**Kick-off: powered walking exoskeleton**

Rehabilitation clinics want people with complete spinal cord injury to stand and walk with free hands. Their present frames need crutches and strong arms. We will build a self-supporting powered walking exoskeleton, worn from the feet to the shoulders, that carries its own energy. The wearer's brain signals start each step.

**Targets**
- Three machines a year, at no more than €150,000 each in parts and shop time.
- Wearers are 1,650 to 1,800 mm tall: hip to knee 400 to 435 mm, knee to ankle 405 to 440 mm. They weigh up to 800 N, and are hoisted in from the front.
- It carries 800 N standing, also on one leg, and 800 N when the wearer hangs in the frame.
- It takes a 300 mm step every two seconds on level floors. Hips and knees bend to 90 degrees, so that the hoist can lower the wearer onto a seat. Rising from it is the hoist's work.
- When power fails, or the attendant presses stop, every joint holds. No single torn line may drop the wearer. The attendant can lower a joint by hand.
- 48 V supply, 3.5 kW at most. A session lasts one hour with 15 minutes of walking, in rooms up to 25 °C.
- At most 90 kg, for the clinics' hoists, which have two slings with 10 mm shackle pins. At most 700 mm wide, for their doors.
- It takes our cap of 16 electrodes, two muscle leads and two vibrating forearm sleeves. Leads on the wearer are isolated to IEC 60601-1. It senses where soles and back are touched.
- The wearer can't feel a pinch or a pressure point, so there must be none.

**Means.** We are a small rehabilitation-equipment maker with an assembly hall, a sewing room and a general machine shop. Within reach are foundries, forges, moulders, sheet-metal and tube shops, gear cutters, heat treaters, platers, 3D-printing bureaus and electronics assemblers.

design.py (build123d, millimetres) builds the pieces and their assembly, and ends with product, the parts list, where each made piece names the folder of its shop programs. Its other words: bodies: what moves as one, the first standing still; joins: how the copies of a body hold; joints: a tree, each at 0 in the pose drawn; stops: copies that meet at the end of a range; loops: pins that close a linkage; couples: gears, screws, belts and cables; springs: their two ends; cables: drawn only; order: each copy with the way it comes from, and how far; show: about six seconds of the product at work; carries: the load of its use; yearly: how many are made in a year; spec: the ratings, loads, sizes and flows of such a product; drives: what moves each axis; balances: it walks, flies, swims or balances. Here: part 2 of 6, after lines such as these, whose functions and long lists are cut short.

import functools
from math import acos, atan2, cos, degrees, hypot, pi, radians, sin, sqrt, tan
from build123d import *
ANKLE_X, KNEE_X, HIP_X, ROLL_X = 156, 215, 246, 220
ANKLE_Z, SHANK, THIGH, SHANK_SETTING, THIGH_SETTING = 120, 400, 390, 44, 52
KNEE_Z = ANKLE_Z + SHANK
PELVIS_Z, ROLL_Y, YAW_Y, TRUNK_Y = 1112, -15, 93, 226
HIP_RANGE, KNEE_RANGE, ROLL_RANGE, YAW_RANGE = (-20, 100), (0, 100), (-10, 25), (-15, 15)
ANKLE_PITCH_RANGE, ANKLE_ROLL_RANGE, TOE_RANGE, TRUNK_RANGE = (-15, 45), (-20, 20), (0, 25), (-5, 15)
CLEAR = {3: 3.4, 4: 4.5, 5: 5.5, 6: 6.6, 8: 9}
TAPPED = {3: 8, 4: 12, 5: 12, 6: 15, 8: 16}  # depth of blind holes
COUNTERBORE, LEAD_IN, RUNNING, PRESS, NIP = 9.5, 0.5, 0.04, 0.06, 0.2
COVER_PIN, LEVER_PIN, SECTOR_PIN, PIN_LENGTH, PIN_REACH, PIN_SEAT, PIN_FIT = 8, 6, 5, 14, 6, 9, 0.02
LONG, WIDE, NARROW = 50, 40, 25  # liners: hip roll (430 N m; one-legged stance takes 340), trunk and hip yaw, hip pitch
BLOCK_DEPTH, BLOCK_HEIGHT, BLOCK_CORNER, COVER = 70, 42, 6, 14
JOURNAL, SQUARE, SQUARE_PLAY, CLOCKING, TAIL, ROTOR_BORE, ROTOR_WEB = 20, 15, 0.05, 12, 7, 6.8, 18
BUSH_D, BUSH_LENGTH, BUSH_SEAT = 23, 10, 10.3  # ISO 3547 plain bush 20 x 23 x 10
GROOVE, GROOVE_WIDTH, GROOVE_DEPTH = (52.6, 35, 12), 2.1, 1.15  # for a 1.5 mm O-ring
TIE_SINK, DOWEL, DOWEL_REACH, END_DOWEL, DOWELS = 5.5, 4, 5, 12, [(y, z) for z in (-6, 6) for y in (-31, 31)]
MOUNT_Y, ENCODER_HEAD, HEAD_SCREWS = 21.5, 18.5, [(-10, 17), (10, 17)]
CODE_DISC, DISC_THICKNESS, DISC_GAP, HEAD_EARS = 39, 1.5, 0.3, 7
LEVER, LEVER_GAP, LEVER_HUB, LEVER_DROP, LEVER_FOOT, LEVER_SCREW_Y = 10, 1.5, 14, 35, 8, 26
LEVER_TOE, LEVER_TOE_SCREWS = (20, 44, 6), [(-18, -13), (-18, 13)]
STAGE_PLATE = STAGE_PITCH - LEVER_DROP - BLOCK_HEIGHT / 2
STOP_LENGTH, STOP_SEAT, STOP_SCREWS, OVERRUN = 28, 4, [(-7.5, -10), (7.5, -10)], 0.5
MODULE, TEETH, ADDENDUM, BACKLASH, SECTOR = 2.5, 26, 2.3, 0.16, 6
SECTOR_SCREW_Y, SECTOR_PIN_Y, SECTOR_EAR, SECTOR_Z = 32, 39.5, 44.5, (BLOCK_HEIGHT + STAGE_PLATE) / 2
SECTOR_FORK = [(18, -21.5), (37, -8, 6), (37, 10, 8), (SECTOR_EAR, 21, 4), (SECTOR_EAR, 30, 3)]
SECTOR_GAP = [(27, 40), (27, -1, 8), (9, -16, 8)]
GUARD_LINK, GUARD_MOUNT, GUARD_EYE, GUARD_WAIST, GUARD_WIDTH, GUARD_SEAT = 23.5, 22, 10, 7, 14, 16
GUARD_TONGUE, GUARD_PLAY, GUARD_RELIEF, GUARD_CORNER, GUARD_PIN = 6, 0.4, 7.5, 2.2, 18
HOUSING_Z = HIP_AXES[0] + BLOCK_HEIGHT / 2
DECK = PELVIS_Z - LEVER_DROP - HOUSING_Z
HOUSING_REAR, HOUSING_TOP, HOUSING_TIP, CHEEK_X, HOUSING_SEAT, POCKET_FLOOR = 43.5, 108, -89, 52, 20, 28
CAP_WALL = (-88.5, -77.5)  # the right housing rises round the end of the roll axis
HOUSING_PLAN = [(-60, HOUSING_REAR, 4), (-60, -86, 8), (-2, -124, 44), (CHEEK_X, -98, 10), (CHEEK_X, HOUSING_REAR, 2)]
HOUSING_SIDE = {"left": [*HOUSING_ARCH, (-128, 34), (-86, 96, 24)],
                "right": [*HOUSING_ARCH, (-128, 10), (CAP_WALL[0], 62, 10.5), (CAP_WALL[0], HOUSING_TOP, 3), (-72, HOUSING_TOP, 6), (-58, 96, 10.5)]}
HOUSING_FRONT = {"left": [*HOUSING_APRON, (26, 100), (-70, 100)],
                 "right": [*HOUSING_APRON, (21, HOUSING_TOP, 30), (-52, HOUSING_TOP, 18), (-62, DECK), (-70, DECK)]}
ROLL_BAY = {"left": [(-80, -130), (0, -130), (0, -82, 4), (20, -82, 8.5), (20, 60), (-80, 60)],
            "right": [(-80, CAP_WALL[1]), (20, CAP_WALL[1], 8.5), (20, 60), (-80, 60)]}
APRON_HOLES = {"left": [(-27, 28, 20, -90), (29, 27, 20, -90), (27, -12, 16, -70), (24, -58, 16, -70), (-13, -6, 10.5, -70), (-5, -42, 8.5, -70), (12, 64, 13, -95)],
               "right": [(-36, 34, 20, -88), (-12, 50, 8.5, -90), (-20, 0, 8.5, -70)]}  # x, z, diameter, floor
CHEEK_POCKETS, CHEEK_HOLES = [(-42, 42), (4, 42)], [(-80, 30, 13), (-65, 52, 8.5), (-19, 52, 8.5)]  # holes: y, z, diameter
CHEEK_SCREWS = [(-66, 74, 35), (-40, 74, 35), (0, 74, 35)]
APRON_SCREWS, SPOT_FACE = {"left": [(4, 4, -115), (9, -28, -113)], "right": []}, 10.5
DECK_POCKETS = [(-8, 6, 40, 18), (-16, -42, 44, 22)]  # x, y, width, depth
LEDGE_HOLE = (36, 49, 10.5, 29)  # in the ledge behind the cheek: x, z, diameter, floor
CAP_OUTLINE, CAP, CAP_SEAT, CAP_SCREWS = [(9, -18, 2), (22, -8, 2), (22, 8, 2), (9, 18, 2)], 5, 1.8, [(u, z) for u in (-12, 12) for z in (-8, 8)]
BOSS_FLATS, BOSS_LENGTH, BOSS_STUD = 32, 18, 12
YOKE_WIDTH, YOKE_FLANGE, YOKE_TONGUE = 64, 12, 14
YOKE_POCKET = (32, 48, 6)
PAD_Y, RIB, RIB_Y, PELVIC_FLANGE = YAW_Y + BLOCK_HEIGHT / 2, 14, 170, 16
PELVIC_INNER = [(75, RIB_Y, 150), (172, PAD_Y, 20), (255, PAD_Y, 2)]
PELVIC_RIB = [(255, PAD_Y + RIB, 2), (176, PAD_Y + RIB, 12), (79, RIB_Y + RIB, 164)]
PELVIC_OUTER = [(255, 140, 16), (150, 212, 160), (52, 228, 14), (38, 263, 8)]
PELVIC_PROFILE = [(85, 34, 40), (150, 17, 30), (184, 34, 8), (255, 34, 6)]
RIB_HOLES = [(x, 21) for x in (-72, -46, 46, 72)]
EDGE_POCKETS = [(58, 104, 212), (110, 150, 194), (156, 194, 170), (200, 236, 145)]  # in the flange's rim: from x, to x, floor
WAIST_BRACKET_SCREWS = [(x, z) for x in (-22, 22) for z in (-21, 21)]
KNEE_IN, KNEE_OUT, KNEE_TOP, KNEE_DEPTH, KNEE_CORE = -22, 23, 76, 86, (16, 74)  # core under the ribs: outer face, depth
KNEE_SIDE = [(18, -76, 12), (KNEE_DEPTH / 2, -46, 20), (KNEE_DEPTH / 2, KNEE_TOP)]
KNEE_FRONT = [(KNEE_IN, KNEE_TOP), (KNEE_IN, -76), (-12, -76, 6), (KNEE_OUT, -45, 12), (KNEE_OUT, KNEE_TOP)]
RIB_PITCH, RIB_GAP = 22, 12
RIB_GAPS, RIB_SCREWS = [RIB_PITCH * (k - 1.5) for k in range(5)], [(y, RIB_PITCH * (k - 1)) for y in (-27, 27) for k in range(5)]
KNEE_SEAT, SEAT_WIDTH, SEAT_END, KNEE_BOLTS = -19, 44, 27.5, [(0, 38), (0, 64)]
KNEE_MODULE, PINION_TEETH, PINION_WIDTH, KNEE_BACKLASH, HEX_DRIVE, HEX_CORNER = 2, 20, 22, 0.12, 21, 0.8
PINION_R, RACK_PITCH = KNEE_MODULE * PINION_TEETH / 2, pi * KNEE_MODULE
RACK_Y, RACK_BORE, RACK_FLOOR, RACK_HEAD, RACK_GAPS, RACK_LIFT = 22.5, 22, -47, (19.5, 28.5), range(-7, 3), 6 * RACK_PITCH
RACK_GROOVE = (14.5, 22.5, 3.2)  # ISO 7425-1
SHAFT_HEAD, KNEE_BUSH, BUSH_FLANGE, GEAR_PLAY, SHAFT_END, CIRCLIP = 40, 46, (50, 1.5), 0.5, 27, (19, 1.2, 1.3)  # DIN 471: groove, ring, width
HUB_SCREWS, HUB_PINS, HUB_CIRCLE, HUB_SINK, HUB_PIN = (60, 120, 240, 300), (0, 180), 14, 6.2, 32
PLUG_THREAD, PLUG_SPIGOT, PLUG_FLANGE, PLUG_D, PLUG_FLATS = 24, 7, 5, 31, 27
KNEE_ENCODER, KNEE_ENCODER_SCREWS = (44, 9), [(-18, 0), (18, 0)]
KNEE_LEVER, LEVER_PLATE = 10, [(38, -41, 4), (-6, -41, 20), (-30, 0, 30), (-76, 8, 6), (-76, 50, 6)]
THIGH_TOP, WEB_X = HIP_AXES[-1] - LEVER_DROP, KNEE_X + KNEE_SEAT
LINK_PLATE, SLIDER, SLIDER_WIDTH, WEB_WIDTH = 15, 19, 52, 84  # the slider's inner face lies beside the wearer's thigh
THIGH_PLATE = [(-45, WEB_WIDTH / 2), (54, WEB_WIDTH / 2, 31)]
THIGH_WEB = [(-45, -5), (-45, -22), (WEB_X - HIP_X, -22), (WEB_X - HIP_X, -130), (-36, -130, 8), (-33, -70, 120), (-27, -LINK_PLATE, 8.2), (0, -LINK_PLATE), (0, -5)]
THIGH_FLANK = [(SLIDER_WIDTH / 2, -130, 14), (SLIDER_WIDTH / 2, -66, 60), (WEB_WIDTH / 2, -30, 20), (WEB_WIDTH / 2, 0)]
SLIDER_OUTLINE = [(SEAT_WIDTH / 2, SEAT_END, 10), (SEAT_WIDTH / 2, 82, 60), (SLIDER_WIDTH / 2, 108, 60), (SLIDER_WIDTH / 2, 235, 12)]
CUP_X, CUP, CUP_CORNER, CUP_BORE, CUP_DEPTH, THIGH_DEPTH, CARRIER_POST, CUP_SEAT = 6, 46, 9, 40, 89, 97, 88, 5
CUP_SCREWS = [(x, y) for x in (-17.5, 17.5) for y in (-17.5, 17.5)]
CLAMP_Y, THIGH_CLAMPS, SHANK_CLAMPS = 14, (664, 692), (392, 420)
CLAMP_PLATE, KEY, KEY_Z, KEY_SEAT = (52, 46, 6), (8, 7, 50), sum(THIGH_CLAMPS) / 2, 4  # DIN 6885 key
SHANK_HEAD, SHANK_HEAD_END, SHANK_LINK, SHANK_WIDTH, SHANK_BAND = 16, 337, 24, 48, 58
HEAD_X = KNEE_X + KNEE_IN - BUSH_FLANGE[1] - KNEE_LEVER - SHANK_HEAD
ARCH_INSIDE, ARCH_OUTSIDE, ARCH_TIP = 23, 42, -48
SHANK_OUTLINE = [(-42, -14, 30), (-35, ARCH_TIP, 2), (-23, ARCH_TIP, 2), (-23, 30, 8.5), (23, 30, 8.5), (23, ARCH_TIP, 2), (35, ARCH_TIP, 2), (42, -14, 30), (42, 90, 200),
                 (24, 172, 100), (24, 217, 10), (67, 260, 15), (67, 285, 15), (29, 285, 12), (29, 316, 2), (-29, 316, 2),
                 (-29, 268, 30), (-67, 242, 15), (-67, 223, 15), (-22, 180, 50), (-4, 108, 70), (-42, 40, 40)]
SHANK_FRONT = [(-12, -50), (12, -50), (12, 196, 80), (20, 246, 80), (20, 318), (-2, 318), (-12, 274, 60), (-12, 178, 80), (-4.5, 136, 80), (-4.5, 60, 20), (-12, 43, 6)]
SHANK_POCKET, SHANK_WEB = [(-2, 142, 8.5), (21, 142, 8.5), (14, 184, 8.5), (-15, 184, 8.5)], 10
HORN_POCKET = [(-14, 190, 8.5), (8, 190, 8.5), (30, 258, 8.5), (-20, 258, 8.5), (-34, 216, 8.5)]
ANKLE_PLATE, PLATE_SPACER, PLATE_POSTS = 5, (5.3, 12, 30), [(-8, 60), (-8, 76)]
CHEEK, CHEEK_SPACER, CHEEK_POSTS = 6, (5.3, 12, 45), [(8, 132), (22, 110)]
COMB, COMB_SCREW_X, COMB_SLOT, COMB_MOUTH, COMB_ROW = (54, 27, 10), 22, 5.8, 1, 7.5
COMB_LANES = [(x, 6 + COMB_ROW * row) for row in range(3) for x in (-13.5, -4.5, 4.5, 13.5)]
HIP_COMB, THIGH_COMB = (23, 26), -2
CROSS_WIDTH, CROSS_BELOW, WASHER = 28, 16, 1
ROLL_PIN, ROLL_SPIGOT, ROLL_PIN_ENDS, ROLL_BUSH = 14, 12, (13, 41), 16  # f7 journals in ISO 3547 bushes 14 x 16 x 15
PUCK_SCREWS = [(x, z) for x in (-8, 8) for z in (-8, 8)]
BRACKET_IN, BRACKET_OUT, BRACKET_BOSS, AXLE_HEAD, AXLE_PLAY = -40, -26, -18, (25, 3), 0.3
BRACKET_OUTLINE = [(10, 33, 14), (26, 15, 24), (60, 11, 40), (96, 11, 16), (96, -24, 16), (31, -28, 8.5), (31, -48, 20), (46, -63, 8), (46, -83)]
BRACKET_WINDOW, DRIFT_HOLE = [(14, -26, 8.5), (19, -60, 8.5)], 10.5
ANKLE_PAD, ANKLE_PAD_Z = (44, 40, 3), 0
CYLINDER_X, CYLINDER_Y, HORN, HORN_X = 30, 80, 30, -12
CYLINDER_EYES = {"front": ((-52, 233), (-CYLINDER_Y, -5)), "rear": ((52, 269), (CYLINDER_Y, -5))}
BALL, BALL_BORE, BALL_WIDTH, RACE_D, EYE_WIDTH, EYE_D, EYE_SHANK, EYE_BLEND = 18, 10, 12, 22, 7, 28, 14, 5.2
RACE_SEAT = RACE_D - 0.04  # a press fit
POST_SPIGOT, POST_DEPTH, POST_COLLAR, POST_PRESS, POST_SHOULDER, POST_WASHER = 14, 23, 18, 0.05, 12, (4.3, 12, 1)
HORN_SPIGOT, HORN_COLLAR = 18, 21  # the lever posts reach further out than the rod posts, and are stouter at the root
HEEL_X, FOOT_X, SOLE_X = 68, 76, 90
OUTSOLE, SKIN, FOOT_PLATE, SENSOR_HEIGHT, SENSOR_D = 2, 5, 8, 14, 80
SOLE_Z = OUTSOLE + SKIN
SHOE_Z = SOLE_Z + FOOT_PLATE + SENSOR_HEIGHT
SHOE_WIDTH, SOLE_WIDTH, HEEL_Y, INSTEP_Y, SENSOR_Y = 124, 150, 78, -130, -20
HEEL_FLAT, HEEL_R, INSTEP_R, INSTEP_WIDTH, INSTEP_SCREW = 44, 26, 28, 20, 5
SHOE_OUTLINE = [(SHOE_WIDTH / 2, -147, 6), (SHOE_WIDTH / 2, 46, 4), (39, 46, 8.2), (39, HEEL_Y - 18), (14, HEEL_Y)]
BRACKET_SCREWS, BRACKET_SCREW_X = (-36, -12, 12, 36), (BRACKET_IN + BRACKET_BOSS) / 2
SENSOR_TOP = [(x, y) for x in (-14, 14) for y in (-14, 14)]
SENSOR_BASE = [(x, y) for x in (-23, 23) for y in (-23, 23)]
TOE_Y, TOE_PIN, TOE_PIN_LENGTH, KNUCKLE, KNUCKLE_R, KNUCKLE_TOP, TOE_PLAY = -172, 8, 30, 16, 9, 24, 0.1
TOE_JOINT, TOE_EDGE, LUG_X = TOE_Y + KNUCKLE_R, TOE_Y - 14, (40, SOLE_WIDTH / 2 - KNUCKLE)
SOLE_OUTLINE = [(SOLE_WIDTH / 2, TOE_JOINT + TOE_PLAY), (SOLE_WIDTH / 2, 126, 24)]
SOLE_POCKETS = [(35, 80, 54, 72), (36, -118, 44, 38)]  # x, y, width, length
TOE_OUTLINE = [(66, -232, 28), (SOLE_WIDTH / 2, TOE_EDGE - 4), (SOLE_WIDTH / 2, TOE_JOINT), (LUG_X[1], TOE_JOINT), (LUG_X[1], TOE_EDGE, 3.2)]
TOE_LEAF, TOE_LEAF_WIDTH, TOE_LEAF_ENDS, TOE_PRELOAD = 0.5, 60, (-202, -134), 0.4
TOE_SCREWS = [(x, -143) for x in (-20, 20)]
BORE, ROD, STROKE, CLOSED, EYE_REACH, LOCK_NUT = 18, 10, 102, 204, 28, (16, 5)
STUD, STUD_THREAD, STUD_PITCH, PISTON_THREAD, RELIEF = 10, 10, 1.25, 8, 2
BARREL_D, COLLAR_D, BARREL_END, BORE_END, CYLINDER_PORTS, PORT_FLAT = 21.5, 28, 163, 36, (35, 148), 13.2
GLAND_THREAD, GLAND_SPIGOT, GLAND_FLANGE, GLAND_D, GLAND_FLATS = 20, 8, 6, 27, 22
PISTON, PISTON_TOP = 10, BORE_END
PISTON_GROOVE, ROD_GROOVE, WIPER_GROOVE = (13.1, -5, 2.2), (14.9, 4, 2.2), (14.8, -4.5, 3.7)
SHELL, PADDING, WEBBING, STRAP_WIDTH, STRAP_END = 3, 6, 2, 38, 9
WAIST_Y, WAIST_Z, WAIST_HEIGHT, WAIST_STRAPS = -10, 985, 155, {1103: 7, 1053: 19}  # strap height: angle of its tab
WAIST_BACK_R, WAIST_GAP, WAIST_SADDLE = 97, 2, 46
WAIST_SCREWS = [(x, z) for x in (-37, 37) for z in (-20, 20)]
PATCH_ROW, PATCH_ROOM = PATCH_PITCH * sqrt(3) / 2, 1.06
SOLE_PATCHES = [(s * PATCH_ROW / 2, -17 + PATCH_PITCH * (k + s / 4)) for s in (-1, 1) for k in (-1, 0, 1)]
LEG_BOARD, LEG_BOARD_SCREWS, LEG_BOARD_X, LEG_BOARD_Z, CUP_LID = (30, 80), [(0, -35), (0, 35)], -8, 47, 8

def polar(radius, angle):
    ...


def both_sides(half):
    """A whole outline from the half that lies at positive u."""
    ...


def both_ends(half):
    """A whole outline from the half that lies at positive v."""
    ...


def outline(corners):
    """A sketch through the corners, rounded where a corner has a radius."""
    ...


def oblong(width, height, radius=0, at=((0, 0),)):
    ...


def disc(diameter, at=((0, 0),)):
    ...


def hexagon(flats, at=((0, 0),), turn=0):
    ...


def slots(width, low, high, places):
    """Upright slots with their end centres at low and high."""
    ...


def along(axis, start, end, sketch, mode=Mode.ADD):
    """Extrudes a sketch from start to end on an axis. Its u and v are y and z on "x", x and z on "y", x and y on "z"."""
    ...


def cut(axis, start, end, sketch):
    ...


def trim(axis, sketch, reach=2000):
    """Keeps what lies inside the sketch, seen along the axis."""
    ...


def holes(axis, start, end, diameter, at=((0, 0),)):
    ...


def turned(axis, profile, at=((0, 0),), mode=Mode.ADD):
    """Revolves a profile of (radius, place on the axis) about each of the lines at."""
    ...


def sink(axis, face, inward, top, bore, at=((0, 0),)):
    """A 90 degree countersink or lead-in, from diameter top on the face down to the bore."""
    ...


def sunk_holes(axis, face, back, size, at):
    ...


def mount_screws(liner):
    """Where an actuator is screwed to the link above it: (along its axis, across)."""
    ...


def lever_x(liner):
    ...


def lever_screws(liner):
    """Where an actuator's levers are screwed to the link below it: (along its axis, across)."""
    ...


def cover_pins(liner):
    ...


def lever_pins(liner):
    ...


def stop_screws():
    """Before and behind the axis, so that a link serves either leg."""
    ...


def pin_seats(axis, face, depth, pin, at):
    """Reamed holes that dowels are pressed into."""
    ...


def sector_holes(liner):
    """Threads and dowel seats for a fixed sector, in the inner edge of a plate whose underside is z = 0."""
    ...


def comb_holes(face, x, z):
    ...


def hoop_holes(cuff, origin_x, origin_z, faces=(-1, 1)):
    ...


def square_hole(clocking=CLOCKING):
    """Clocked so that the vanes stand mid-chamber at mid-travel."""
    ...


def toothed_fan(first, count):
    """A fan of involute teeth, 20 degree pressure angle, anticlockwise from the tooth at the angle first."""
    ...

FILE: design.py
def make_fixed_sector():
    """Hangs from the plate above a stage, and rolls on the next stage's rotor sector."""
    with BuildPart() as sector:
        along("x", -SECTOR / 2, SECTOR / 2, toothed_fan(270 - 3 * 360 / TEETH, 7))
        along("x", -SECTOR / 2, SECTOR / 2, outline(both_sides(SECTOR_FORK)))
        cut("x", -SECTOR / 2, SECTOR / 2, outline(both_sides(SECTOR_GAP)))
        holes("x", -SECTOR / 2, SECTOR / 2, CLEAR[4], both_sides([(SECTOR_SCREW_Y, SECTOR_Z)]))
        holes("x", -SECTOR / 2, SECTOR / 2, SECTOR_PIN + PIN_FIT, both_sides([(SECTOR_PIN_Y, SECTOR_Z)]))
        holes("x", SECTOR / 2, SECTOR / 2 - 1, CODE_DISC + 1)  # clears its own stage's code disc
    return sector.part


def make_rotor_sector():
    half = (TAIL - DISC_THICKNESS) / 2
    with BuildPart() as sector:
        along("x", -half, half, toothed_fan(90 - 2.5 * 360 / TEETH, 4))
        along("x", -half, half, outline([polar(LEVER_HUB, -10), polar(29, 51), polar(29, 101.5), polar(LEVER_HUB, 162)]))
        along("x", -half, half, disc(2 * LEVER_HUB))
        cut("x", -half, half, outline(square_hole()))
    return sector.part


def guard_ends(top, bottom):
    """A tongue round the upper pin, which is pressed into it, and a fork round the lower one."""
    cheek, gap = GUARD_TONGUE / 2 + GUARD_EYE, GUARD_TONGUE + GUARD_PLAY
    cut("y", -GUARD_EYE, GUARD_EYE, oblong(2 * GUARD_EYE, 4 * GUARD_RELIEF, GUARD_CORNER, both_sides([(cheek, top + GUARD_RELIEF)])))
    cut("y", -GUARD_EYE, GUARD_EYE, oblong(gap, 4 * GUARD_RELIEF, GUARD_CORNER, [(0, bottom - GUARD_RELIEF)]))
    pin_seats("x", -GUARD_SEAT, 2 * GUARD_SEAT, DOWEL, [(0, top)])
    holes("x", -GUARD_SEAT, GUARD_SEAT, DOWEL + 0.1, [(0, bottom)])


def make_guard_link():
    """Hangs from its upper pin."""
    eye, waist, middle = GUARD_EYE / 2, GUARD_WAIST / 2, -GUARD_LINK / 2
    half = [(eye, eye, eye), (eye, -3, 4), (waist, middle, 12), (eye, 3 - GUARD_LINK, 4), (eye, -GUARD_LINK - eye, eye)]
    with BuildPart() as link:
        along("x", -GUARD_WIDTH / 2, GUARD_WIDTH / 2, outline(both_sides(half)))
        guard_ends(0, -GUARD_LINK)
    return link.part


def make_guard_mount():
    """The link that is screwed to a stage."""
    with BuildPart() as link:
        along("x", -GUARD_SEAT / 2, GUARD_SEAT / 2, slots(GUARD_EYE, -GUARD_MOUNT / 2, GUARD_MOUNT / 2, [0]))
        guard_ends(GUARD_MOUNT / 2, -GUARD_MOUNT / 2)
        holes("x", -GUARD_SEAT, GUARD_SEAT, CLEAR[4])
    return link.part


# ======== Pelvis and hips

def on_deck(spots):
    """Places under the roll actuator, in the left housing's plan."""
    return [(ROLL_X - HIP_X + across, ROLL_Y + axial) for axial, across in spots]


def hip_housing(hand):
    """Either housing, drawn as a left one."""
    axis = (ROLL_X - HIP_X, PELVIS_Z - HOUSING_Z)
    with BuildPart() as housing:
        along("z", HOUSING_TIP, HOUSING_TOP, outline(HOUSING_PLAN))
        trim("x", outline(HOUSING_SIDE[hand]))  # the arch clears the curled column
        trim("y", outline(HOUSING_FRONT[hand]))
        cut("z", DECK, HOUSING_TOP, outline(ROLL_BAY[hand]))
        for x, y, width, depth in DECK_POCKETS:
            cut("z", POCKET_FLOOR, DECK, oblong(width, depth, 8.5, [(x, y)]))
        for x, z, diameter, floor in APRON_HOLES[hand]:
            holes("y", -130, floor, diameter, [(x, z)])
        cut("x", 36, CHEEK_X, oblong(28, 26, 6.5, CHEEK_POCKETS))
        for y, z, diameter in CHEEK_HOLES:
            holes("x", 42, CHEEK_X, diameter, [(y, z)])
        for across, way, screws in (("x", 1, CHEEK_SCREWS), ("y", -1, APRON_SCREWS[hand])):
            for u, z, face in screws:
                holes(across, face, face + 20 * way, SPOT_FACE, [(u, z)])
                holes(across, face, face - TAPPED[4] * way, 4, [(u, z)])
        if hand == "right":
            holes("y", *CAP_WALL, 18.5, [axis])
            holes("y", *CAP_WALL, 3, [(axis[0] + u, axis[1] + z) for u, z in CAP_SCREWS])
        holes("y", HOUSING_REAR, LEDGE_HOLE[3], LEDGE_HOLE[2], [LEDGE_HOLE[:2]])
        cut("z", DECK, HOUSING_TOP, oblong(22, 12, 5.5, [(x - 5, y) for x, y in mount_screws(NARROW) if x > 0]))  # room for drill and key
        holes("z", 0, DECK, CLEAR[5], mount_screws(NARROW))
        holes("z", HOUSING_SEAT, DECK, COUNTERBORE, mount_screws(NARROW))
        holes("z", DECK, DECK - TAPPED[6], 6, on_deck(lever_screws(LONG)))
        holes("z", DECK, DECK - TAPPED[5], 5, on_deck(STOP_SCREWS))
        pin_seats("z", DECK, -PIN_SEAT, LEVER_PIN, on_deck(lever_pins(LONG)))
        pin_seats("z", 0, PIN_SEAT, COVER_PIN, cover_pins(NARROW))
        sector_holes(NARROW)
        comb_holes(HOUSING_REAR, *HIP_COMB)
    return housing.part


def other_hand(piece):
    with BuildPart() as mirrored:
        mirror(piece, about=Plane.YZ)
    return mirrored.part


def make_left_hip_housing():
    return hip_housing("left")


def make_right_hip_housing():
    return other_hand(hip_housing("right"))


def make_roll_cap():
    """Covers the right roll rotor's end screw, which a key reaches through its middle."""
    with BuildPart() as cap:
        along("x", 0, CAP, outline(both_sides(CAP_OUTLINE)))
        holes("x", 0, CAP, CLEAR[8])
        holes("x", 0, CAP, CLEAR[3], CAP_SCREWS)
        holes("x", CAP_SEAT, CAP, 6.2, CAP_SCREWS)
    return cap.part


def boss_profile():
    corner = BOSS_FLATS / sqrt(3) - 0.2
    return [*stud_profile(8, -BOSS_STUD, 0), (corner, 0), (corner, BOSS_LENGTH - 1.5), (BOSS_FLATS / 2 - 0.5, BOSS_LENGTH), (0, BOSS_LENGTH)]


def make_roll_boss():
    """The left roll rotor's end screw."""
    with BuildPart() as boss:
        turned("z", boss_profile())
        trim("z", hexagon(BOSS_FLATS))
        holes("z", BOSS_LENGTH / 2, BOSS_LENGTH, ROTOR_BORE)
    return boss.part


def make_hip_yoke():
    """From the yaw axis: the flange takes the yaw levers, the tongue carries the roll actuator."""
    face, top = -LEVER_DROP - YOKE_FLANGE, BLOCK_HEIGHT / 2 + YOKE_TONGUE
    middle, height = ROLL_Y - YAW_Y, 2 * lever_x(WIDE) + LEVER
    with BuildPart() as yoke:
        along("y", face, -LEVER_DROP, oblong(YOKE_WIDTH, height, 4))
        along("z", BLOCK_HEIGHT / 2, top, outline(both_sides([(YOKE_WIDTH / 2, middle - LONG / 2 - COVER, 9), (YOKE_WIDTH / 2, face)])))
        cut("z", top - YOKE_POCKET[2], top, oblong(*YOKE_POCKET[:2], 8.5, [(0, middle)]))
        holes("y", face, -LEVER_DROP, 5, [(across, axial) for axial, across in lever_screws(WIDE) + stop_screws()])
        sunk_holes("y", face, -LEVER_DROP, 6, [(across, -lever_x(WIDE) - axial) for axial, across in LEVER_TOE_SCREWS])
        pin_seats("y", -LEVER_DROP, -PIN_SEAT, LEVER_PIN, [(across, axial) for axial, across in lever_pins(WIDE)])
        holes("z", 0, top, CLEAR[5], [(across, middle + axial) for axial, across in mount_screws(LONG)])
        pin_seats("z", top, -YOKE_TONGUE, COVER_PIN, [(across, middle + axial) for axial, across in cover_pins(LONG)])
    return yoke.part


def make_pelvic_plate():
    half = WIDE / 2 + COVER
    inner = both_sides(PELVIC_INNER[::-1])
    with BuildPart() as plate:
        along("z", -half, half, outline(inner + both_sides(PELVIC_RIB)[::-1]))
        trim("y", outline(both_ends(both_sides(PELVIC_PROFILE[::-1]))))
        along("z", -PELVIC_FLANGE / 2, PELVIC_FLANGE / 2, outline(inner + both_sides(PELVIC_OUTER)[::-1]))
        holes("y", PAD_Y, PAD_Y + RIB, CLEAR[5], [(s * ROLL_X + across, axial) for s in (-1, 1) for axial, across in mount_screws(WIDE)])
        holes("y", PAD_Y, RIB_Y + RIB, 13, RIB_HOLES)
        holes("y", RIB_Y, RIB_Y + RIB, CLEAR[5], WAIST_BRACKET_SCREWS)
        holes("z", -half, half, CLEAR[5], [(x, TRUNK_Y + y) for x, y in mount_screws(WIDE)])
        pin_seats("z", -half, 2 * half, COVER_PIN, [(x, TRUNK_Y + y) for x, y in cover_pins(WIDE)])
        pin_seats("y", PAD_Y, RIB, COVER_PIN, both_sides([(ROLL_X + across, axial) for axial, across in cover_pins(WIDE)]))
        for start, end, floor in EDGE_POCKETS:
            cut("y", floor, floor + 60, oblong(end - start, PELVIC_FLANGE - 5, 5.2, both_sides([((start + end) / 2, 0)])))
    return plate.part


def make_waist_bracket():
    back = WAIST_Y + waist_size()[1] + SHELL
    with BuildPart() as bracket:
        along("z", -28, 28, outline(both_sides([(WAIST_SADDLE, back, 1), (WAIST_SADDLE, back + 14, 4), (30, back + 30, 10), (30, RIB_Y, 2)])))
        cut("z", -28, 28, outline(both_sides([(24, back + 8, 8.5), (24, RIB_Y - 15, 8.5)])))
        holes("y", RIB_Y, RIB_Y - TAPPED[5] - 2, 5, WAIST_BRACKET_SCREWS)
        holes("y", back, back + TAPPED[5] + 1, 5, WAIST_SCREWS)
    return bracket.part


# ======== Thigh and shank

@functools.cache
def make_left_thigh_link():
    """A round-nosed top plate, and the web that sweeps down from it to the slider."""
    face, cup = WEB_X - HIP_X, [(CUP_X + x, y) for x, y in CUP_SCREWS]
    with BuildPart() as link:
        along("y", -WEB_WIDTH / 2, WEB_WIDTH / 2, outline(THIGH_WEB))
        trim("x", outline(both_sides(THIGH_FLANK)))
        along("z", -LINK_PLATE, 0, outline(both_ends(THIGH_PLATE)))
        holes("z", -LINK_PLATE, CUP_DEPTH - THIGH_DEPTH, CUP_BORE, [(CUP_X, 0)])
        holes("z", -LINK_PLATE, 0, CLEAR[3], cup)
        holes("z", -CUP_SEAT, 0, 6.2, cup)
        holes("z", -LINK_PLATE, 0, 5, [(x, -y) for x, y in STOP_SCREWS])
        holes("z", -TAPPED[5], 0, 5, lever_screws(NARROW))
        pin_seats("z", 0, -PIN_SEAT, LEVER_PIN, lever_pins(NARROW))
        cut("x", face, face + KEY_SEAT, key_outline(KEY_Z - THIGH_TOP))
        holes("x", face, face + 20, 6, [(y, z - THIGH_TOP) for y in (-CLAMP_Y, CLAMP_Y) for z in THIGH_CLAMPS])
        holes("x", THIGH_PLATE[0][0], THIGH_PLATE[0][0] + SECTOR + TAPPED[4], 4, [(-SECTOR_SCREW_Y, -STAGE_PLATE / 2)])
        hoop_holes("Upper thigh", HIP_X, THIGH_TOP, (1,))
        comb_holes(WEB_WIDTH / 2, THIGH_COMB, -LINK_PLATE / 2)
    return link.part


def make_right_thigh_link():
    return other_hand(make_left_thigh_link())


def make_thigh_cup():
    """Hangs under the top plate, clear of the web, and houses the leg board."""
    length = THIGH_DEPTH - LINK_PLATE
    with BuildPart() as cup:
        along("z", 0, length, oblong(CUP, CUP, CUP_CORNER))
        holes("z", 0, length, CUP_BORE)
        holes("z", 0, TAPPED[3] + 3, 3, CUP_SCREWS)
        holes("z", length, length - TAPPED[3] - 1, 3, CUP_SCREWS)
    return cup.part


def make_thigh_slider():
    """About the knee's axis. It carries the web on down, and narrows into its seat in the knee block."""
    inner, low, high = KNEE_SEAT - SLIDER, THIGH_CLAMPS[0] - KNEE_Z, THIGH_CLAMPS[1] - KNEE_Z + THIGH_SETTING
    with BuildPart() as slider:
        along("x", inner, KNEE_SEAT, outline(both_sides(SLIDER_OUTLINE)))
        cut("x", inner, KNEE_SEAT, slots(CLEAR[6], low, high, (-CLAMP_Y, CLAMP_Y)))
        cut("x", KNEE_SEAT + KEY_SEAT - KEY[1] - 0.3, KNEE_SEAT, slots(KEY[0] + 0.1, KEY_Z - KNEE_Z - KEY[2] / 2 + 3, high + KEY[2], [0]))
        holes("x", inner, KNEE_SEAT, CLEAR[8], KNEE_BOLTS)
        hoop_holes("Lower thigh", KNEE_X, KNEE_Z)
    return slider.part


def rack_bores():
    return both_ends([(0, RACK_Y)])

def make_knee_block():
    """Five ribs girdle the two rack bores; under them it tapers into the shank."""
    (core_x, core_depth), half, floor = KNEE_CORE, KNEE_DEPTH / 2, PINION_WIDTH / 2 + GEAR_PLAY
    with BuildPart() as block:
        along("x", KNEE_IN, KNEE_OUT, outline(both_sides(KNEE_SIDE)))
        trim("y", outline(KNEE_FRONT))
        trim("z", outline(both_ends([(KNEE_IN, half, 4), (KNEE_OUT, half, 12)])))
        for z in RIB_GAPS:
            cut("x", KNEE_IN, KNEE_OUT, oblong(RIB_GAP, RIB_GAP, 0, both_sides([((core_depth + RIB_GAP) / 2, z)])))
            hub = (KNEE_ENCODER[0] / 2 + 1) if abs(z) < RIB_PITCH else -RIB_GAP
            cut("x", core_x, KNEE_OUT, oblong(KNEE_DEPTH, RIB_GAP, 5.5, both_sides([(hub + half, z)])))
        cut("x", KNEE_IN, KNEE_SEAT, oblong(SEAT_WIDTH + 0.15, 2 * KNEE_TOP, 5.2, [(0, SEAT_END - 0.5 + KNEE_TOP)]))
        holes("x", KNEE_SEAT, KNEE_SEAT + TAPPED[8] + 5, 8, KNEE_BOLTS)
        holes("z", RACK_FLOOR, KNEE_TOP, RACK_BORE, rack_bores())
        holes("z", KNEE_TOP - PLUG_SPIGOT - 3, KNEE_TOP, PLUG_THREAD, rack_bores())
        holes("z", KNEE_TOP - GROOVE_DEPTH, KNEE_TOP, PLUG_THREAD + 2 * GROOVE_WIDTH, rack_bores())
        holes("x", KNEE_IN, floor, KNEE_BUSH)
        holes("x", floor, KNEE_OUT, BUSH_D)
        sink("x", KNEE_IN, 1, KNEE_BUSH + 2 * LEAD_IN, KNEE_BUSH)
        sink("x", KNEE_OUT, -1, BUSH_D + 2 * LEAD_IN, BUSH_D)
        holes("x", KNEE_OUT, KNEE_OUT - TAPPED[3] - 1, 3, KNEE_ENCODER_SCREWS)
        holes("x", KNEE_OUT, KNEE_OUT - TAPPED[4] + 2.5, 4, RIB_SCREWS)
    return block.part


def rack_profile():
    skirt, (root, low, width), bottom, top = (RACK_BORE - 1.5 * RUNNING) / 2, RACK_GROOVE, RACK_GAPS[0] * RACK_PITCH, RACK_HEAD[1]
    return [(0, top), (skirt - LEAD_IN, top), (skirt, top - LEAD_IN), (skirt, low + width), (root / 2, low + width), (root / 2, low), (skirt, low),
            (skirt, bottom + LEAD_IN), (skirt - LEAD_IN, bottom), (0, bottom)]


def rack_blank():
    """Turned, and flattened to the tips of its teeth, which look along -y."""
    tips = PINION_R - KNEE_MODULE - RACK_Y
    with BuildPart() as blank:
        turned("z", rack_profile())
        cut("z", RACK_FLOOR, RACK_HEAD[0], oblong(2 * RACK_BORE, RACK_BORE, 0, [(0, tips - RACK_BORE / 2)]))
    return blank.part


def make_knee_rack():
    """Piston and rack in one."""
    line, slope, half, blank = PINION_R - RACK_Y, tan(radians(20)), RACK_PITCH / 4, rack_blank()
    gap = both_ends([(line + depth * KNEE_MODULE, half - depth * KNEE_MODULE * slope) for depth in (-1.1, 1.25)])
    with BuildPart() as rack:
        add(blank)
        for k in RACK_GAPS:
            cut("x", -RACK_BORE, RACK_BORE, outline([(y, z + k * RACK_PITCH) for y, z in gap]))
    return rack.part


def make_knee_pinion():
    """Involute teeth, 20 degree pressure angle, about z; a stalled rack puts 570 MPa into their case-hardened roots."""
    base, tip, root, step = PINION_R * cos(radians(20)), PINION_R + KNEE_MODULE, PINION_R - 1.25 * KNEE_MODULE, 360 / PINION_TEETH
    involute = lambda r: tan(acos(base / r)) - acos(base / r)
    half = lambda r: degrees((RACK_PITCH / 2 - KNEE_BACKLASH) / (2 * PINION_R) + involute(PINION_R) - involute(r))
    with BuildSketch() as teeth:
        with BuildLine():
            for angle in (k * step for k in range(PINION_TEETH)):
                for side in (-1, 1):
                    ThreePointArc(*[polar(r, angle + side * half(r)) for r in (base, PINION_R, tip)])
                    Line(*[polar(r, angle + side * half(base)) for r in (root, base)])
                CenterArc((0, 0), tip, angle - half(tip), 2 * half(tip))
                CenterArc((0, 0), root, angle + half(base), step - 2 * half(base))
        make_face()
    with BuildPart() as pinion:
        along("z", -PINION_WIDTH / 2, PINION_WIDTH / 2, teeth.sketch)
        cut("z", -PINION_WIDTH / 2, PINION_WIDTH / 2, outline([(*polar(HEX_DRIVE / sqrt(3), 30 + 60 * k), HEX_CORNER) for k in range(6)]))
    return pinion.part


def on_hub(angles):
    return [polar(HUB_CIRCLE, angle) for angle in angles]


def knee_shaft_profile():
    """From the outer end: journal, the hexagon's blank, and the head that is the inner journal."""
    journal, corner, head = (JOURNAL - RUNNING) / 2, HEX_DRIVE / sqrt(3) - 0.2, (SHAFT_HEAD - 1.5 * RUNNING) / 2
    half, face = PINION_WIDTH / 2, KNEE_IN - BUSH_FLANGE[1]
    return [(0, SHAFT_END), (journal - LEAD_IN, SHAFT_END), (journal, SHAFT_END - LEAD_IN), (journal, half), (corner, half), (corner, -half),
            (head - LEAD_IN, -half), (head, -half - LEAD_IN), (head, face), (0, face)]


def circlip_groove():
    return CIRCLIP[0], KNEE_OUT + WASHER + NIP, CIRCLIP[2]


def make_knee_shaft():
    half, face, (root, flank, width) = PINION_WIDTH / 2, KNEE_IN - BUSH_FLANGE[1], circlip_groove()
    with BuildPart() as shaft:
        turned("x", knee_shaft_profile())
        cut("x", -half, half, disc(SHAFT_HEAD) - hexagon(HEX_DRIVE - SQUARE_PLAY, turn=30))
        cut("x", flank, flank + width, disc(SHAFT_HEAD) - disc(root))
        holes("x", face, -half, 6, on_hub(HUB_SCREWS))
        pin_seats("x", face, PIN_SEAT, LEVER_PIN, on_hub(HUB_PINS))
    return shaft.part


def knee_bush_profile():
    """From the flange's outer face."""
    (flange, thick), seat, end = BUSH_FLANGE, (KNEE_BUSH + PRESS) / 2, -PINION_WIDTH / 2 - GEAR_PLAY
    face = KNEE_IN - thick + RUNNING
    return [(SHAFT_HEAD / 2, face), (flange / 2, face), (flange / 2, KNEE_IN), (seat, KNEE_IN), (seat, end - 1), (seat - LEAD_IN, end), (SHAFT_HEAD / 2, end)]


def make_knee_bush():
    with BuildPart() as bush:
        turned("x", knee_bush_profile())
    return bush.part


def plug_profile():
    thread, neck = PLUG_THREAD / 2, PLUG_THREAD / 2 - 0.7
    return [(0, -PLUG_SPIGOT), (neck, -PLUG_SPIGOT), (thread, 0.7 - PLUG_SPIGOT), (thread, -RELIEF), (neck, -RELIEF), (neck, 0),
            (PLUG_D / 2, 0), (PLUG_D / 2, PLUG_FLANGE), (0, PLUG_FLANGE)]


def make_knee_plug():
    """Shuts a rack's bore, and is its port."""
    with BuildPart() as plug:
        turned("z", plug_profile())
        holes("z", -PLUG_SPIGOT, PLUG_FLANGE, 5)
        cut("z", 1.5, PLUG_FLANGE, oblong(6, PLUG_D, 0, both_sides([(PLUG_FLATS / 2 + 3, 0)])))
    return plug.part


def make_knee_lever():
    """Turns with the shank. Its plate meets the slider's front flank just past the straight knee, and its heel the rear flank just past the full bend."""
    flank, hub = SEAT_WIDTH / 2, SHANK_WIDTH / 2
    stop = lambda y, z, angle: tuple(Vector(y, z).rotate(Axis.Z, -angle))[:2]
    straight, bent = KNEE_RANGE[0] - OVERRUN, KNEE_RANGE[1] + OVERRUN
    faces = [(*stop(-flank, 50, straight), 3), (*stop(-flank, hub, straight), 3.2), (hub, hub, 23), (*stop(flank, 26, bent), 3.2), (*stop(flank, 46, bent), 2)]
    with BuildPart() as lever:
        along("x", -KNEE_LEVER / 2, KNEE_LEVER / 2, outline(LEVER_PLATE + faces))
        holes("x", -KNEE_LEVER / 2, KNEE_LEVER / 2, CLEAR[6], on_hub(HUB_SCREWS))
        holes("x", -KNEE_LEVER / 2, KNEE_LEVER / 2, LEVER_PIN + PIN_FIT, on_hub(HUB_PINS))
    return lever.part


def make_shank_head():
    """The slim side plate under the knee's axis. It slides in the shank link's channel."""
    half = SHANK_WIDTH / 2
    with BuildPart() as head:
        along("x", 0, SHANK_HEAD, outline(both_sides([(half, SHANK_HEAD_END - KNEE_Z, 14), (half, half, half)])))
        cut("x", 0, SHANK_HEAD, slots(CLEAR[6], SHANK_CLAMPS[0] - KNEE_Z - SHANK_SETTING, SHANK_CLAMPS[1] - KNEE_Z, (-CLAMP_Y, CLAMP_Y)))
        holes("x", 0, SHANK_HEAD, CLEAR[6], on_hub(HUB_SCREWS))
        holes("x", 0, HUB_SINK, 11, on_hub(HUB_SCREWS))
        holes("x", 0, SHANK_HEAD, LEVER_PIN + PIN_FIT, on_hub(HUB_PINS))
        hoop_holes("Calf", HEAD_X, KNEE_Z)
    return head.part


def key_outline(middle):
    return slots(KEY[0], middle - (KEY[2] - KEY[0]) / 2, middle + (KEY[2] - KEY[0]) / 2, [0])


def clamp_screws():
    return [(u, s * (SHANK_CLAMPS[1] - SHANK_CLAMPS[0]) / 2) for u in (-CLAMP_Y, CLAMP_Y) for s in (-1, 1)]


def make_clamp_plate():
    """Spreads the four screws of a length setting over its slots: 4 x 9 kN hold 7 kN by friction."""
    with BuildPart() as plate:
        along("z", 0, CLAMP_PLATE[2], oblong(*CLAMP_PLATE[:2], 8))
        sunk_holes("z", CLAMP_PLATE[2], 0, 6, clamp_screws())
        holes("z", 0, CLAMP_PLATE[2], 4, both_sides([(COMB_SCREW_X, 0)]))
    return plate.part


@functools.cache
def make_left_shank_link():
    """From the arch round the ankle cross a waisted neck sweeps up to the horns of the cylinders, and leans out into the knee's side plate.
    The foot bracket stops on it just past each end of the roll: on the flats at the arch's tips in eversion, on its inner face in inversion."""
    half, eyes, floor = SHANK_LINK / 2, [top for top, _ in CYLINDER_EYES.values()], HEAD_X - ANKLE_X
    with BuildPart() as link:
        along("x", -half, SHANK_LINK, outline(SHANK_OUTLINE))
        trim("y", outline(SHANK_FRONT))
        cut("x", half, SHANK_LINK, oblong(SHANK_BAND, 2 * SHANK, 0, both_sides([(SHANK_BAND, 0)])))
        cut("x", floor, SHANK_LINK, oblong(SHANK_WIDTH + 0.15, SHANK, 14, [(0, SHANK_HEAD_END - ANKLE_Z - 1 + SHANK / 2)]))
        for side, pocket in ((-1, HORN_POCKET), (1, SHANK_POCKET)):
            cut("y", -ARCH_OUTSIDE, ARCH_OUTSIDE, Rot(0, 0, side * (ANKLE_ROLL_RANGE[1] + OVERRUN)) * oblong(20, 40, 0, [(side * (BRACKET_OUT - 10), ARCH_TIP)]))
            cut("x", side * half, side * SHANK_WEB / 2, outline(pocket))
            sink("y", side * ARCH_OUTSIDE, -side, ROLL_BUSH + 2 * LEAD_IN, ROLL_BUSH)
        sink("x", half, -1, POST_SPIGOT + 2 * LEAD_IN, POST_SPIGOT, eyes)
        holes("x", -half, half, 5, PLATE_POSTS + CHEEK_POSTS)
        holes("x", -half, half, POST_SPIGOT, eyes)
        holes("x", -half, half, 6, [(y, z - ANKLE_Z) for y in (-CLAMP_Y, CLAMP_Y) for z in SHANK_CLAMPS])
        holes("y", -ARCH_OUTSIDE, ARCH_OUTSIDE, ROLL_BUSH)
        holes("y", ARCH_OUTSIDE, ARCH_OUTSIDE - TAPPED[3], 3, PUCK_SCREWS)
        hoop_holes("Shin", ANKLE_X, ANKLE_Z, (1,))
    return link.part


def make_right_shank_link():
    return other_hand(make_left_shank_link())


def make_side_guard(corners, thickness, screws):
    """The ankle's pointed plate, or its cheek."""
    with BuildPart() as plate:
        along("x", -thickness / 2, thickness / 2, outline(corners))
        holes("x", -thickness / 2, thickness / 2, CLEAR[5], screws)
    return plate.part


def make_board_carrier():
    """Shuts the thigh's cup, and holds the leg board upright in it"""
    with BuildPart() as carrier:
        along("z", -CUP_LID, 0, oblong(CUP, CUP, CUP_CORNER))
        along("z", 0, CARRIER_POST, oblong(6, 16, 1.5, [(LEG_BOARD_X - 6, 0)]))
        for _, z in LEG_BOARD_SCREWS:
            z += LEG_BOARD_Z
            along("y", -4, 4, outline([(LEG_BOARD_X - 3, z - 8), (LEG_BOARD_X, z - 4), (LEG_BOARD_X, z + 4), (LEG_BOARD_X - 3, z + 4)]))
            holes("x", LEG_BOARD_X - 9, LEG_BOARD_X, 2.3, [(0, z)])
        holes("z", -CUP_LID, 0, 16.5)
        holes("z", -CUP_LID, 0, CLEAR[3], CUP_SCREWS)
    return carrier.part


def comb_depth(rows):
    return COMB[1] - COMB_ROW * (3 - rows)


def make_hose_comb(rows=3):
    """Its slots grip the hoses, so that none slides, and their mouths are flared; leads are tied to the hoses."""
    width, depth, height = COMB[0], comb_depth(rows), COMB[2]
    lanes = sorted({x for x, _ in COMB_LANES})
    with BuildPart() as comb:
        along("z", -height / 2, height / 2, oblong(width, depth, 1, [(0, depth / 2)]))
        cut("z", -height / 2, height / 2, slots(COMB_SLOT, -1, COMB_LANES[4 * rows - 1][1] - COMB_MOUTH * (rows - 2), lanes))
        rims = [edge for edge in comb.edges() for middle in [edge @ 0.5]
                if abs(middle.Z) > height / 4 and 1 < middle.Y < depth - 1 and abs(middle.X) < lanes[-1] + COMB_SLOT]
        chamfer(rims, COMB_MOUTH)
        holes("y", 0, depth, CLEAR[4], [(s * COMB_SCREW_X, 0) for s in (-1, 1)])
    return comb.part


# ======== Ankle and foot

def make_ankle_cross():
    half, depth = CROSS_WIDTH / 2, ARCH_INSIDE - 0.1
    with BuildPart() as cross:
        along("x", -half, half, outline(both_sides([(depth, -CROSS_BELOW, 5), (depth, BLOCK_HEIGHT / 2, 7)])))
        holes("x", -half, half, BUSH_D)
        holes("y", -depth, depth, ROLL_SPIGOT)
        holes("x", half, half - TAPPED[3] - 1, 3, HEAD_SCREWS)
        for side in (-1, 1):
            sink("x", side * half, -side, BUSH_D + 2 * LEAD_IN, BUSH_D)
    return cross.part


def roll_pin_profile():
    """From the inner end: the spigot passes the bush freely, and is pressed into the cross up to the shoulder."""
    (tip, end), shoulder = ROLL_PIN_ENDS, ARCH_INSIDE - 0.1
    spigot, journal = (ROLL_SPIGOT + RUNNING) / 2, (ROLL_PIN - RUNNING) / 2
    return [(0, tip), (spigot - LEAD_IN, tip), (spigot, tip + 2 * LEAD_IN), (spigot, shoulder), (journal - 0.3, shoulder),
            (journal, shoulder + LEAD_IN), (journal, end), (0, end)]


def make_roll_pin():
    with BuildPart() as pin:
        turned("z", roll_pin_profile())
        holes("z", ROLL_PIN_ENDS[1], ROLL_PIN_ENDS[1] - TAPPED[4], 4)  # for the puller
    return pin.part


def axle_profile():
    head, neck, end = AXLE_HEAD[0] / 2, BRACKET_IN + AXLE_HEAD[1], CROSS_WIDTH / 2 + WASHER + AXLE_PLAY + TAIL
    seat, journal, hub = (JOURNAL + PRESS) / 2, (JOURNAL - RUNNING) / 2, -CROSS_WIDTH / 2 - WASHER
    return [(0, end), (journal - LEAD_IN, end), (journal, end - LEAD_IN), (journal, hub), (seat, hub - 1), (seat, neck),
            (head, neck), (head, BRACKET_IN), (0, BRACKET_IN)]


def make_ankle_axle():
    end = axle_profile()[0][1]
    with BuildPart() as axle:
        turned("x", axle_profile())
        cut("x", end - TAIL, end, disc(JOURNAL + 4) - oblong(SQUARE - SQUARE_PLAY, SQUARE - SQUARE_PLAY))
        holes("x", end, end - TAPPED[8], 8)
    return axle.part


def make_foot_bracket():
    """A slim lever runs forwards and backwards from the hub to the posts of the cylinders' lower eyes, and a leg goes down to the shoe plate."""
    eyes, base, hub = [low for _, low in CYLINDER_EYES.values()], SHOE_Z + FOOT_PLATE - ANKLE_Z, -CROSS_WIDTH / 2 - WASHER
    with BuildPart() as bracket:
        along("x", BRACKET_IN, BRACKET_BOSS, outline(both_sides(BRACKET_OUTLINE)))
        cut("x", BRACKET_OUT, BRACKET_BOSS, oblong(200, 200, 0, [(0, base + 118)]))
        along("x", BRACKET_OUT, HORN_X, disc(HORN, eyes))
        along("x", BRACKET_OUT, hub, disc(34))
        cut("x", BRACKET_IN, BRACKET_OUT, outline(both_sides(BRACKET_WINDOW)))
        holes("x", BRACKET_IN, hub, JOURNAL)
        holes("x", BRACKET_IN, BRACKET_IN + AXLE_HEAD[1], AXLE_HEAD[0] + 1)
        sink("x", BRACKET_IN + AXLE_HEAD[1], 1, JOURNAL + 2 * LEAD_IN, JOURNAL)
        holes("x", HORN_X, HORN_X - POST_DEPTH - 1, HORN_SPIGOT, eyes)
        holes("x", BRACKET_IN, HORN_X, DRIFT_HOLE, eyes)
        sink("x", HORN_X, -1, HORN_SPIGOT + 2 * LEAD_IN, HORN_SPIGOT, eyes)
        holes("z", base, base + TAPPED[6], 6, [(BRACKET_SCREW_X, y) for y in BRACKET_SCREWS])
    return bracket.part


def make_ankle_pad():
    """Between the bracket and the wearer's ankle bone"""
    with BuildPart() as pad:
        along("z", 0, ANKLE_PAD[2], oblong(*ANKLE_PAD[:2], 18))
    return pad.part


def post_profile(face, bore, collar):
    """From the tip of the pin that the ball sits on, over the cone and its collar on that face, to the end of the spigot."""
    seat, pin, spigot = CYLINDER_X - BALL_WIDTH / 2 - face, (BALL_BORE - RUNNING) / 2, (bore + POST_PRESS) / 2
    tip, neck = seat + BALL_WIDTH - NIP, POST_SHOULDER / 2
    return [(0, tip), (pin - LEAD_IN, tip), (pin, tip - LEAD_IN), (pin, seat + 0.3), (pin + 0.2, seat), (neck, seat), (neck, seat - 4), (collar / 2, 2),
            (collar / 2, 0), (spigot, 0), (spigot, 2 * LEAD_IN - POST_DEPTH), (spigot - LEAD_IN, -POST_DEPTH), (0, -POST_DEPTH)]


def make_rod_post(face, bore, collar):
    """Carries a cylinder's eye. One-legged stance bends its pin with 200 MPa. The screw only keeps the ball on."""
    profile = post_profile(face, bore, collar)
    tip = profile[0][1]
    with BuildPart() as post:
        turned("z", profile)
        holes("z", tip, tip - TAPPED[4] + 2, 4)
    return post.part


def stud_profile(thread, tip, shoulder):
    """A threaded end, from its tip to the relief at its shoulder."""
    way, neck = 1 if tip > shoulder else -1, thread / 2 - 0.08 * thread
    return [(0, tip), (neck, tip), (thread / 2, tip - 0.8 * way), (thread / 2, shoulder + RELIEF * way),
            (neck, shoulder + RELIEF * way), (neck, shoulder)]


def barrel_outside():
    collar, waist, (upper, lower) = COLLAR_D / 2, BARREL_D / 2, CYLINDER_PORTS
    return [*stud_profile(STUD_THREAD, STUD - EYE_REACH, -EYE_REACH), (9, -EYE_REACH), (collar, 5 - upper), (collar, -upper - 5),
            (waist, -upper - 11), (waist, 11 - lower), (collar, 5 - lower), (collar, -BARREL_END)]


def barrel_inside():
    """The bore is relieved at the lower port, so that the piston's seal passes it unharmed."""
    thread, seat, relief = GLAND_THREAD / 2, GROOVE_DEPTH - BARREL_END, 2.6 - CYLINDER_PORTS[1]
    return [(thread + 2.1, -BARREL_END), (thread + 2.1, seat), (thread, seat), (thread, 12 - BARREL_END), (thread - 0.5, 12 - BARREL_END),
            (thread - 0.5, relief), (BORE / 2, relief + 1.4), (BORE / 2, -BORE_END), (0, -BORE_END)]


def make_cylinder_barrel():
    with BuildPart() as barrel:
        turned("z", barrel_outside() + barrel_inside())
        cut("x", PORT_FLAT, COLLAR_D, oblong(COLLAR_D, 2 * BARREL_END))
        holes("x", 0, COLLAR_D, 5, [(0, -z) for z in CYLINDER_PORTS])
    return barrel.part


def gland_outside():
    """Its nose ends the stroke before the piston's seal reaches the port."""
    thread, nose = GLAND_THREAD / 2, BARREL_END - PISTON_TOP - PISTON - STROKE
    return [(ROD / 2, nose), (BORE / 2 - 1.5, nose), (BORE / 2 - 1.5, GLAND_SPIGOT), (thread - 0.7, GLAND_SPIGOT), (thread, GLAND_SPIGOT - 0.7), (thread, 2),
            (thread - 0.7, 2), (thread - 0.7, 0), (GLAND_D / 2, 0), (GLAND_D / 2, -GLAND_FLANGE), (ROD / 2, -GLAND_FLANGE)]


def make_cylinder_gland():
    with BuildPart() as gland:
        turned("z", gland_outside())
        for diameter, flank, width in (ROD_GROOVE, WIPER_GROOVE):
            holes("z", flank, flank + width, diameter)
        cut("z", -GLAND_FLANGE, -1.5, oblong(6, GLAND_D, 0, both_sides([(GLAND_FLATS / 2 + 3, 0)])))
    return gland.part


def rod_profile():
    """From the top of the piston. The gland goes on from that end, over a sleeve on the smaller thread, so that its seals cross no thread."""
    rod, tip = (ROD - 1.5 * RUNNING) / 2, PISTON_TOP + EYE_REACH - STUD - CLOSED
    end = tip + STUD + LOCK_NUT[1] + RELIEF
    return [*stud_profile(PISTON_THREAD, 0, -PISTON), (rod - 0.2, -PISTON), (rod, -PISTON - 1),
            (rod, end + 1), (rod - 0.4, end), *stud_profile(STUD_THREAD, tip, end)[::-1]]


def piston_profile():
    skirt, (root, low, width) = (BORE - 2 * RUNNING) / 2, PISTON_GROOVE
    return [(PISTON_THREAD / 2, 0), (skirt - LEAD_IN, 0), (skirt, -LEAD_IN), (skirt, low + width), (root / 2, low + width), (root / 2, low), (skirt, low),
            (skirt, -PISTON), (PISTON_THREAD / 2, -PISTON)]


def make_piston():
    with BuildPart() as piston:
        turned("z", piston_profile())
    return piston.part


def make_piston_rod():
    with BuildPart() as rod:
        turned("z", rod_profile())
    return rod.part


def make_rod_end():
    """A short eye for the spherical bearing: the standard's rod ends are too long for these cylinders, and tilt too little."""
    half = EYE_WIDTH / 2
    with BuildSketch() as profile:
        add(disc(EYE_D) + oblong(EYE_SHANK, EYE_REACH, 0, [(0, -EYE_REACH / 2)]))
        fillet([corner for corner in profile.vertices() if half - EYE_REACH < corner.Y < -half], EYE_BLEND)
    with BuildPart() as eye:
        along("x", -EYE_SHANK / 2, EYE_SHANK / 2, profile.sketch)
        holes("x", -EYE_SHANK / 2, EYE_SHANK / 2, RACE_SEAT)
        for side in (-1, 1):
            cut("x", side * half, side * EYE_SHANK, oblong(2 * EYE_D, 2 * EYE_D, 0, [(0, EYE_D / 2)]))
            sink("x", side * half, -side, RACE_SEAT + 2 * LEAD_IN, RACE_SEAT)
        holes("z", -EYE_REACH, STUD + 4 - EYE_REACH, STUD_THREAD)
    return eye.part


def make_shoe_plate():
    """Drilled for the bracket on both sides, so that it serves either foot."""
    with BuildPart() as plate:
        along("z", 0, FOOT_PLATE, outline(both_sides(SHOE_OUTLINE)))
        cut("z", 0, FOOT_PLATE, oblong(34, 56, 10, [(-24, -104), (24, -104)]))
        holes("z", 0, FOOT_PLATE, CLEAR[6], [(s * (ANKLE_X + BRACKET_SCREW_X - FOOT_X), y) for s in (-1, 1) for y in BRACKET_SCREWS])
        sunk_holes("z", FOOT_PLATE, 0, 6, [(x, SENSOR_Y + y) for x, y in SENSOR_TOP])
        holes("y", HEEL_Y, HEEL_Y - TAPPED[4], 4, both_sides([(FOOT_X - HEEL_X, FOOT_PLATE / 2)]))
        for side in (-1, 1):
            holes("x", side * SHOE_WIDTH / 2, side * (SHOE_WIDTH / 2 - TAPPED[4]), 4, [(INSTEP_Y + s * INSTEP_SCREW, FOOT_PLATE / 2) for s in (-1, 1)])
    return plate.part


def make_sole_plate():
    """Two lugs carry the toe's pins, and the blocks behind them stop the toe both ways. Drilled for the sensor of either foot."""
    inner, outer, face = LUG_X[0], LUG_X[1] - 2 * TOE_PLAY, TOE_JOINT + TOE_PLAY
    lug = [(inner, TOE_Y - 8, 1), (outer, TOE_Y - 8, 1), (outer, face + 12), (inner, face + 12, 3)]
    block = [(inner, face), (SOLE_WIDTH / 2, face), (SOLE_WIDTH / 2, face + 12, 3), lug[-1]]
    with BuildPart() as plate:
        along("z", 0, FOOT_PLATE, outline(both_sides([(inner, face, 3.2), *lug[:2], (outer, face), *SOLE_OUTLINE])))
        for side in (-1, 1):
            for corners, top in ((lug, 2 * FOOT_PLATE), (block, KNUCKLE_TOP)):
                along("z", 0, top, outline([(side * x, *rest) for x, *rest in corners]))
            pin_seats("x", side * inner, side * (outer - inner), TOE_PIN, [(TOE_Y, FOOT_PLATE)])
        holes("z", 0, KNUCKLE_TOP, 6.4, both_sides([(outer + 2.2, face - 2.2)]))  # frees the corner for the toe's knuckle
        for x, y, width, length in SOLE_POCKETS:
            cut("z", 3, FOOT_PLATE, oblong(width, length, 10, both_sides([(x, y)])))
        sunk_holes("z", 0, FOOT_PLATE, 6, both_sides([(SOLE_X - FOOT_X + x, SENSOR_Y + y) for x, y in SENSOR_BASE]))
        holes("z", 0, FOOT_PLATE, 4, TOE_SCREWS)
        holes("z", 0, FOOT_PLATE, CLEAR[6], SOLE_PATCHES[-1:])  # skin lead, potted
    return plate.part


def make_toe_plate():
    """The upright face of each knuckle meets the sole when the toe is flat, and the slanted one when it is bent right up."""
    angle = TOE_RANGE[1]
    crease = FOOT_PLATE + KNUCKLE_R * tan(radians(angle / 2))
    knuckle = [(TOE_EDGE, 0), (TOE_JOINT, 0), (TOE_JOINT, crease, KNUCKLE_R),
               (TOE_JOINT - (KNUCKLE_TOP - crease) * tan(radians(angle)), KNUCKLE_TOP), (TOE_EDGE, KNUCKLE_TOP, 8)]
    with BuildPart() as plate:
        along("z", 0, FOOT_PLATE, outline(both_sides(TOE_OUTLINE)))
        along("z", FOOT_PLATE, SHOE_Z + FOOT_PLATE - SOLE_Z, oblong(100, 10, 4, [(0, TOE_Y - 42)]))  # bears the shoe's tip
        along("z", FOOT_PLATE, FOOT_PLATE + TOE_PRELOAD, oblong(TOE_LEAF_WIDTH - 10, 4, 1, [(0, TOE_LEAF_ENDS[0] + 5)]))  # lifts the leaf's tip
        for side in (-1, 1):
            along("x", side * LUG_X[1], side * SOLE_WIDTH / 2, outline(knuckle))
        holes("x", -SOLE_WIDTH / 2, SOLE_WIDTH / 2, TOE_PIN + TOE_PLAY, [(TOE_Y, FOOT_PLATE)])
    return plate.part


def make_tread(half, thickness):
    with BuildPart() as tread:
        along("z", 0, thickness, outline(both_sides(half)))
    return tread.part


def make_sole_tread():
    """A solid rubber rim round the skin, which takes heel strike and push-off. With the outsole under it, it shuts out grit and water."""
    with BuildPart() as tread:
        along("z", 0, SKIN, outline(both_sides(SOLE_OUTLINE)))
        for x, y in SOLE_PATCHES:
            cut("z", 0, SKIN, outline([(x + PATCH_ROOM * v, y + PATCH_ROOM * u) for u, v, _ in patch_outline()]))
    return tread.part


def make_toe_spring():
    """Screwed to the sole; its free end lays the toe flat again."""
    tip, root = TOE_LEAF_ENDS
    with BuildPart() as spring:
        along("z", 0, TOE_LEAF, oblong(TOE_LEAF_WIDTH, root - tip, 4, [(0, (root + tip) / 2)]))
        holes("z", 0, TOE_LEAF, CLEAR[4], TOE_SCREWS)
    return spring.part


# ======== Cuffs, straps and waist shell
# A band is a strip that stands on edge. It starts at the origin, heading along +x, and curls towards +y;
# its path lists flats (a length) and bends (inside radius, angle; a negative angle curls the other way), and its holes are (step of the path, share of it, z, diameter).

def band_frame(path, step, share=0.0):
    """The frame on a band's inner face, a share of the way through one step of its path."""
    frame = Location()
    for k, leg in enumerate(path[:step + 1]):
        part = share if k == step else 1
        if isinstance(leg, tuple):
            centre = leg[0] if leg[1] > 0 else -leg[0] - WEBBING
            frame = frame * Pos(0, centre) * Rot(0, 0, leg[1] * part) * Pos(0, -centre)
        else:
            frame = frame * Pos(leg * part, 0)
    return frame


def band_plan(path, thickness):
    with BuildSketch() as sketch:
        with BuildLine():
            for depth in (0, -thickness):
                for k, leg in enumerate(path):
                    start, middle, end = [(band_frame(path, k, share) * Pos(0, depth)).position for share in (0, 0.5, 1)]
                    ThreePointArc(start, middle, end) if isinstance(leg, tuple) else Line(start, end)
            for frame in (Location(), band_frame(path, len(path))):
                Line(frame.position, (frame * Pos(0, -thickness)).position)
        make_face()
    return sketch.sketch

def make_band(path, thickness, width, drilled=()):
    """drilled: step, share of it, height and diameter of each hole, and for a slot how far it runs down from there."""
    with BuildPart() as band:
        along("z", -width / 2, width / 2, band_plan(path, thickness))
        for step, share, z, diameter, *run in drilled:
            frame = band_frame(path, step, share)
            if run:  # its sides point to the bend's centre
                radius = path[step][0]
                wedge = outline([(0, radius), *both_sides([(diameter, -radius - thickness)])])
                cut("z", z - run[0] - diameter / 2, z + diameter / 2, frame * wedge)
            else:
                extrude(frame * Plane.XZ.location * disc(diameter, [(0, z)]), 2 * thickness, both=True, mode=Mode.SUBTRACT)
    return band.part
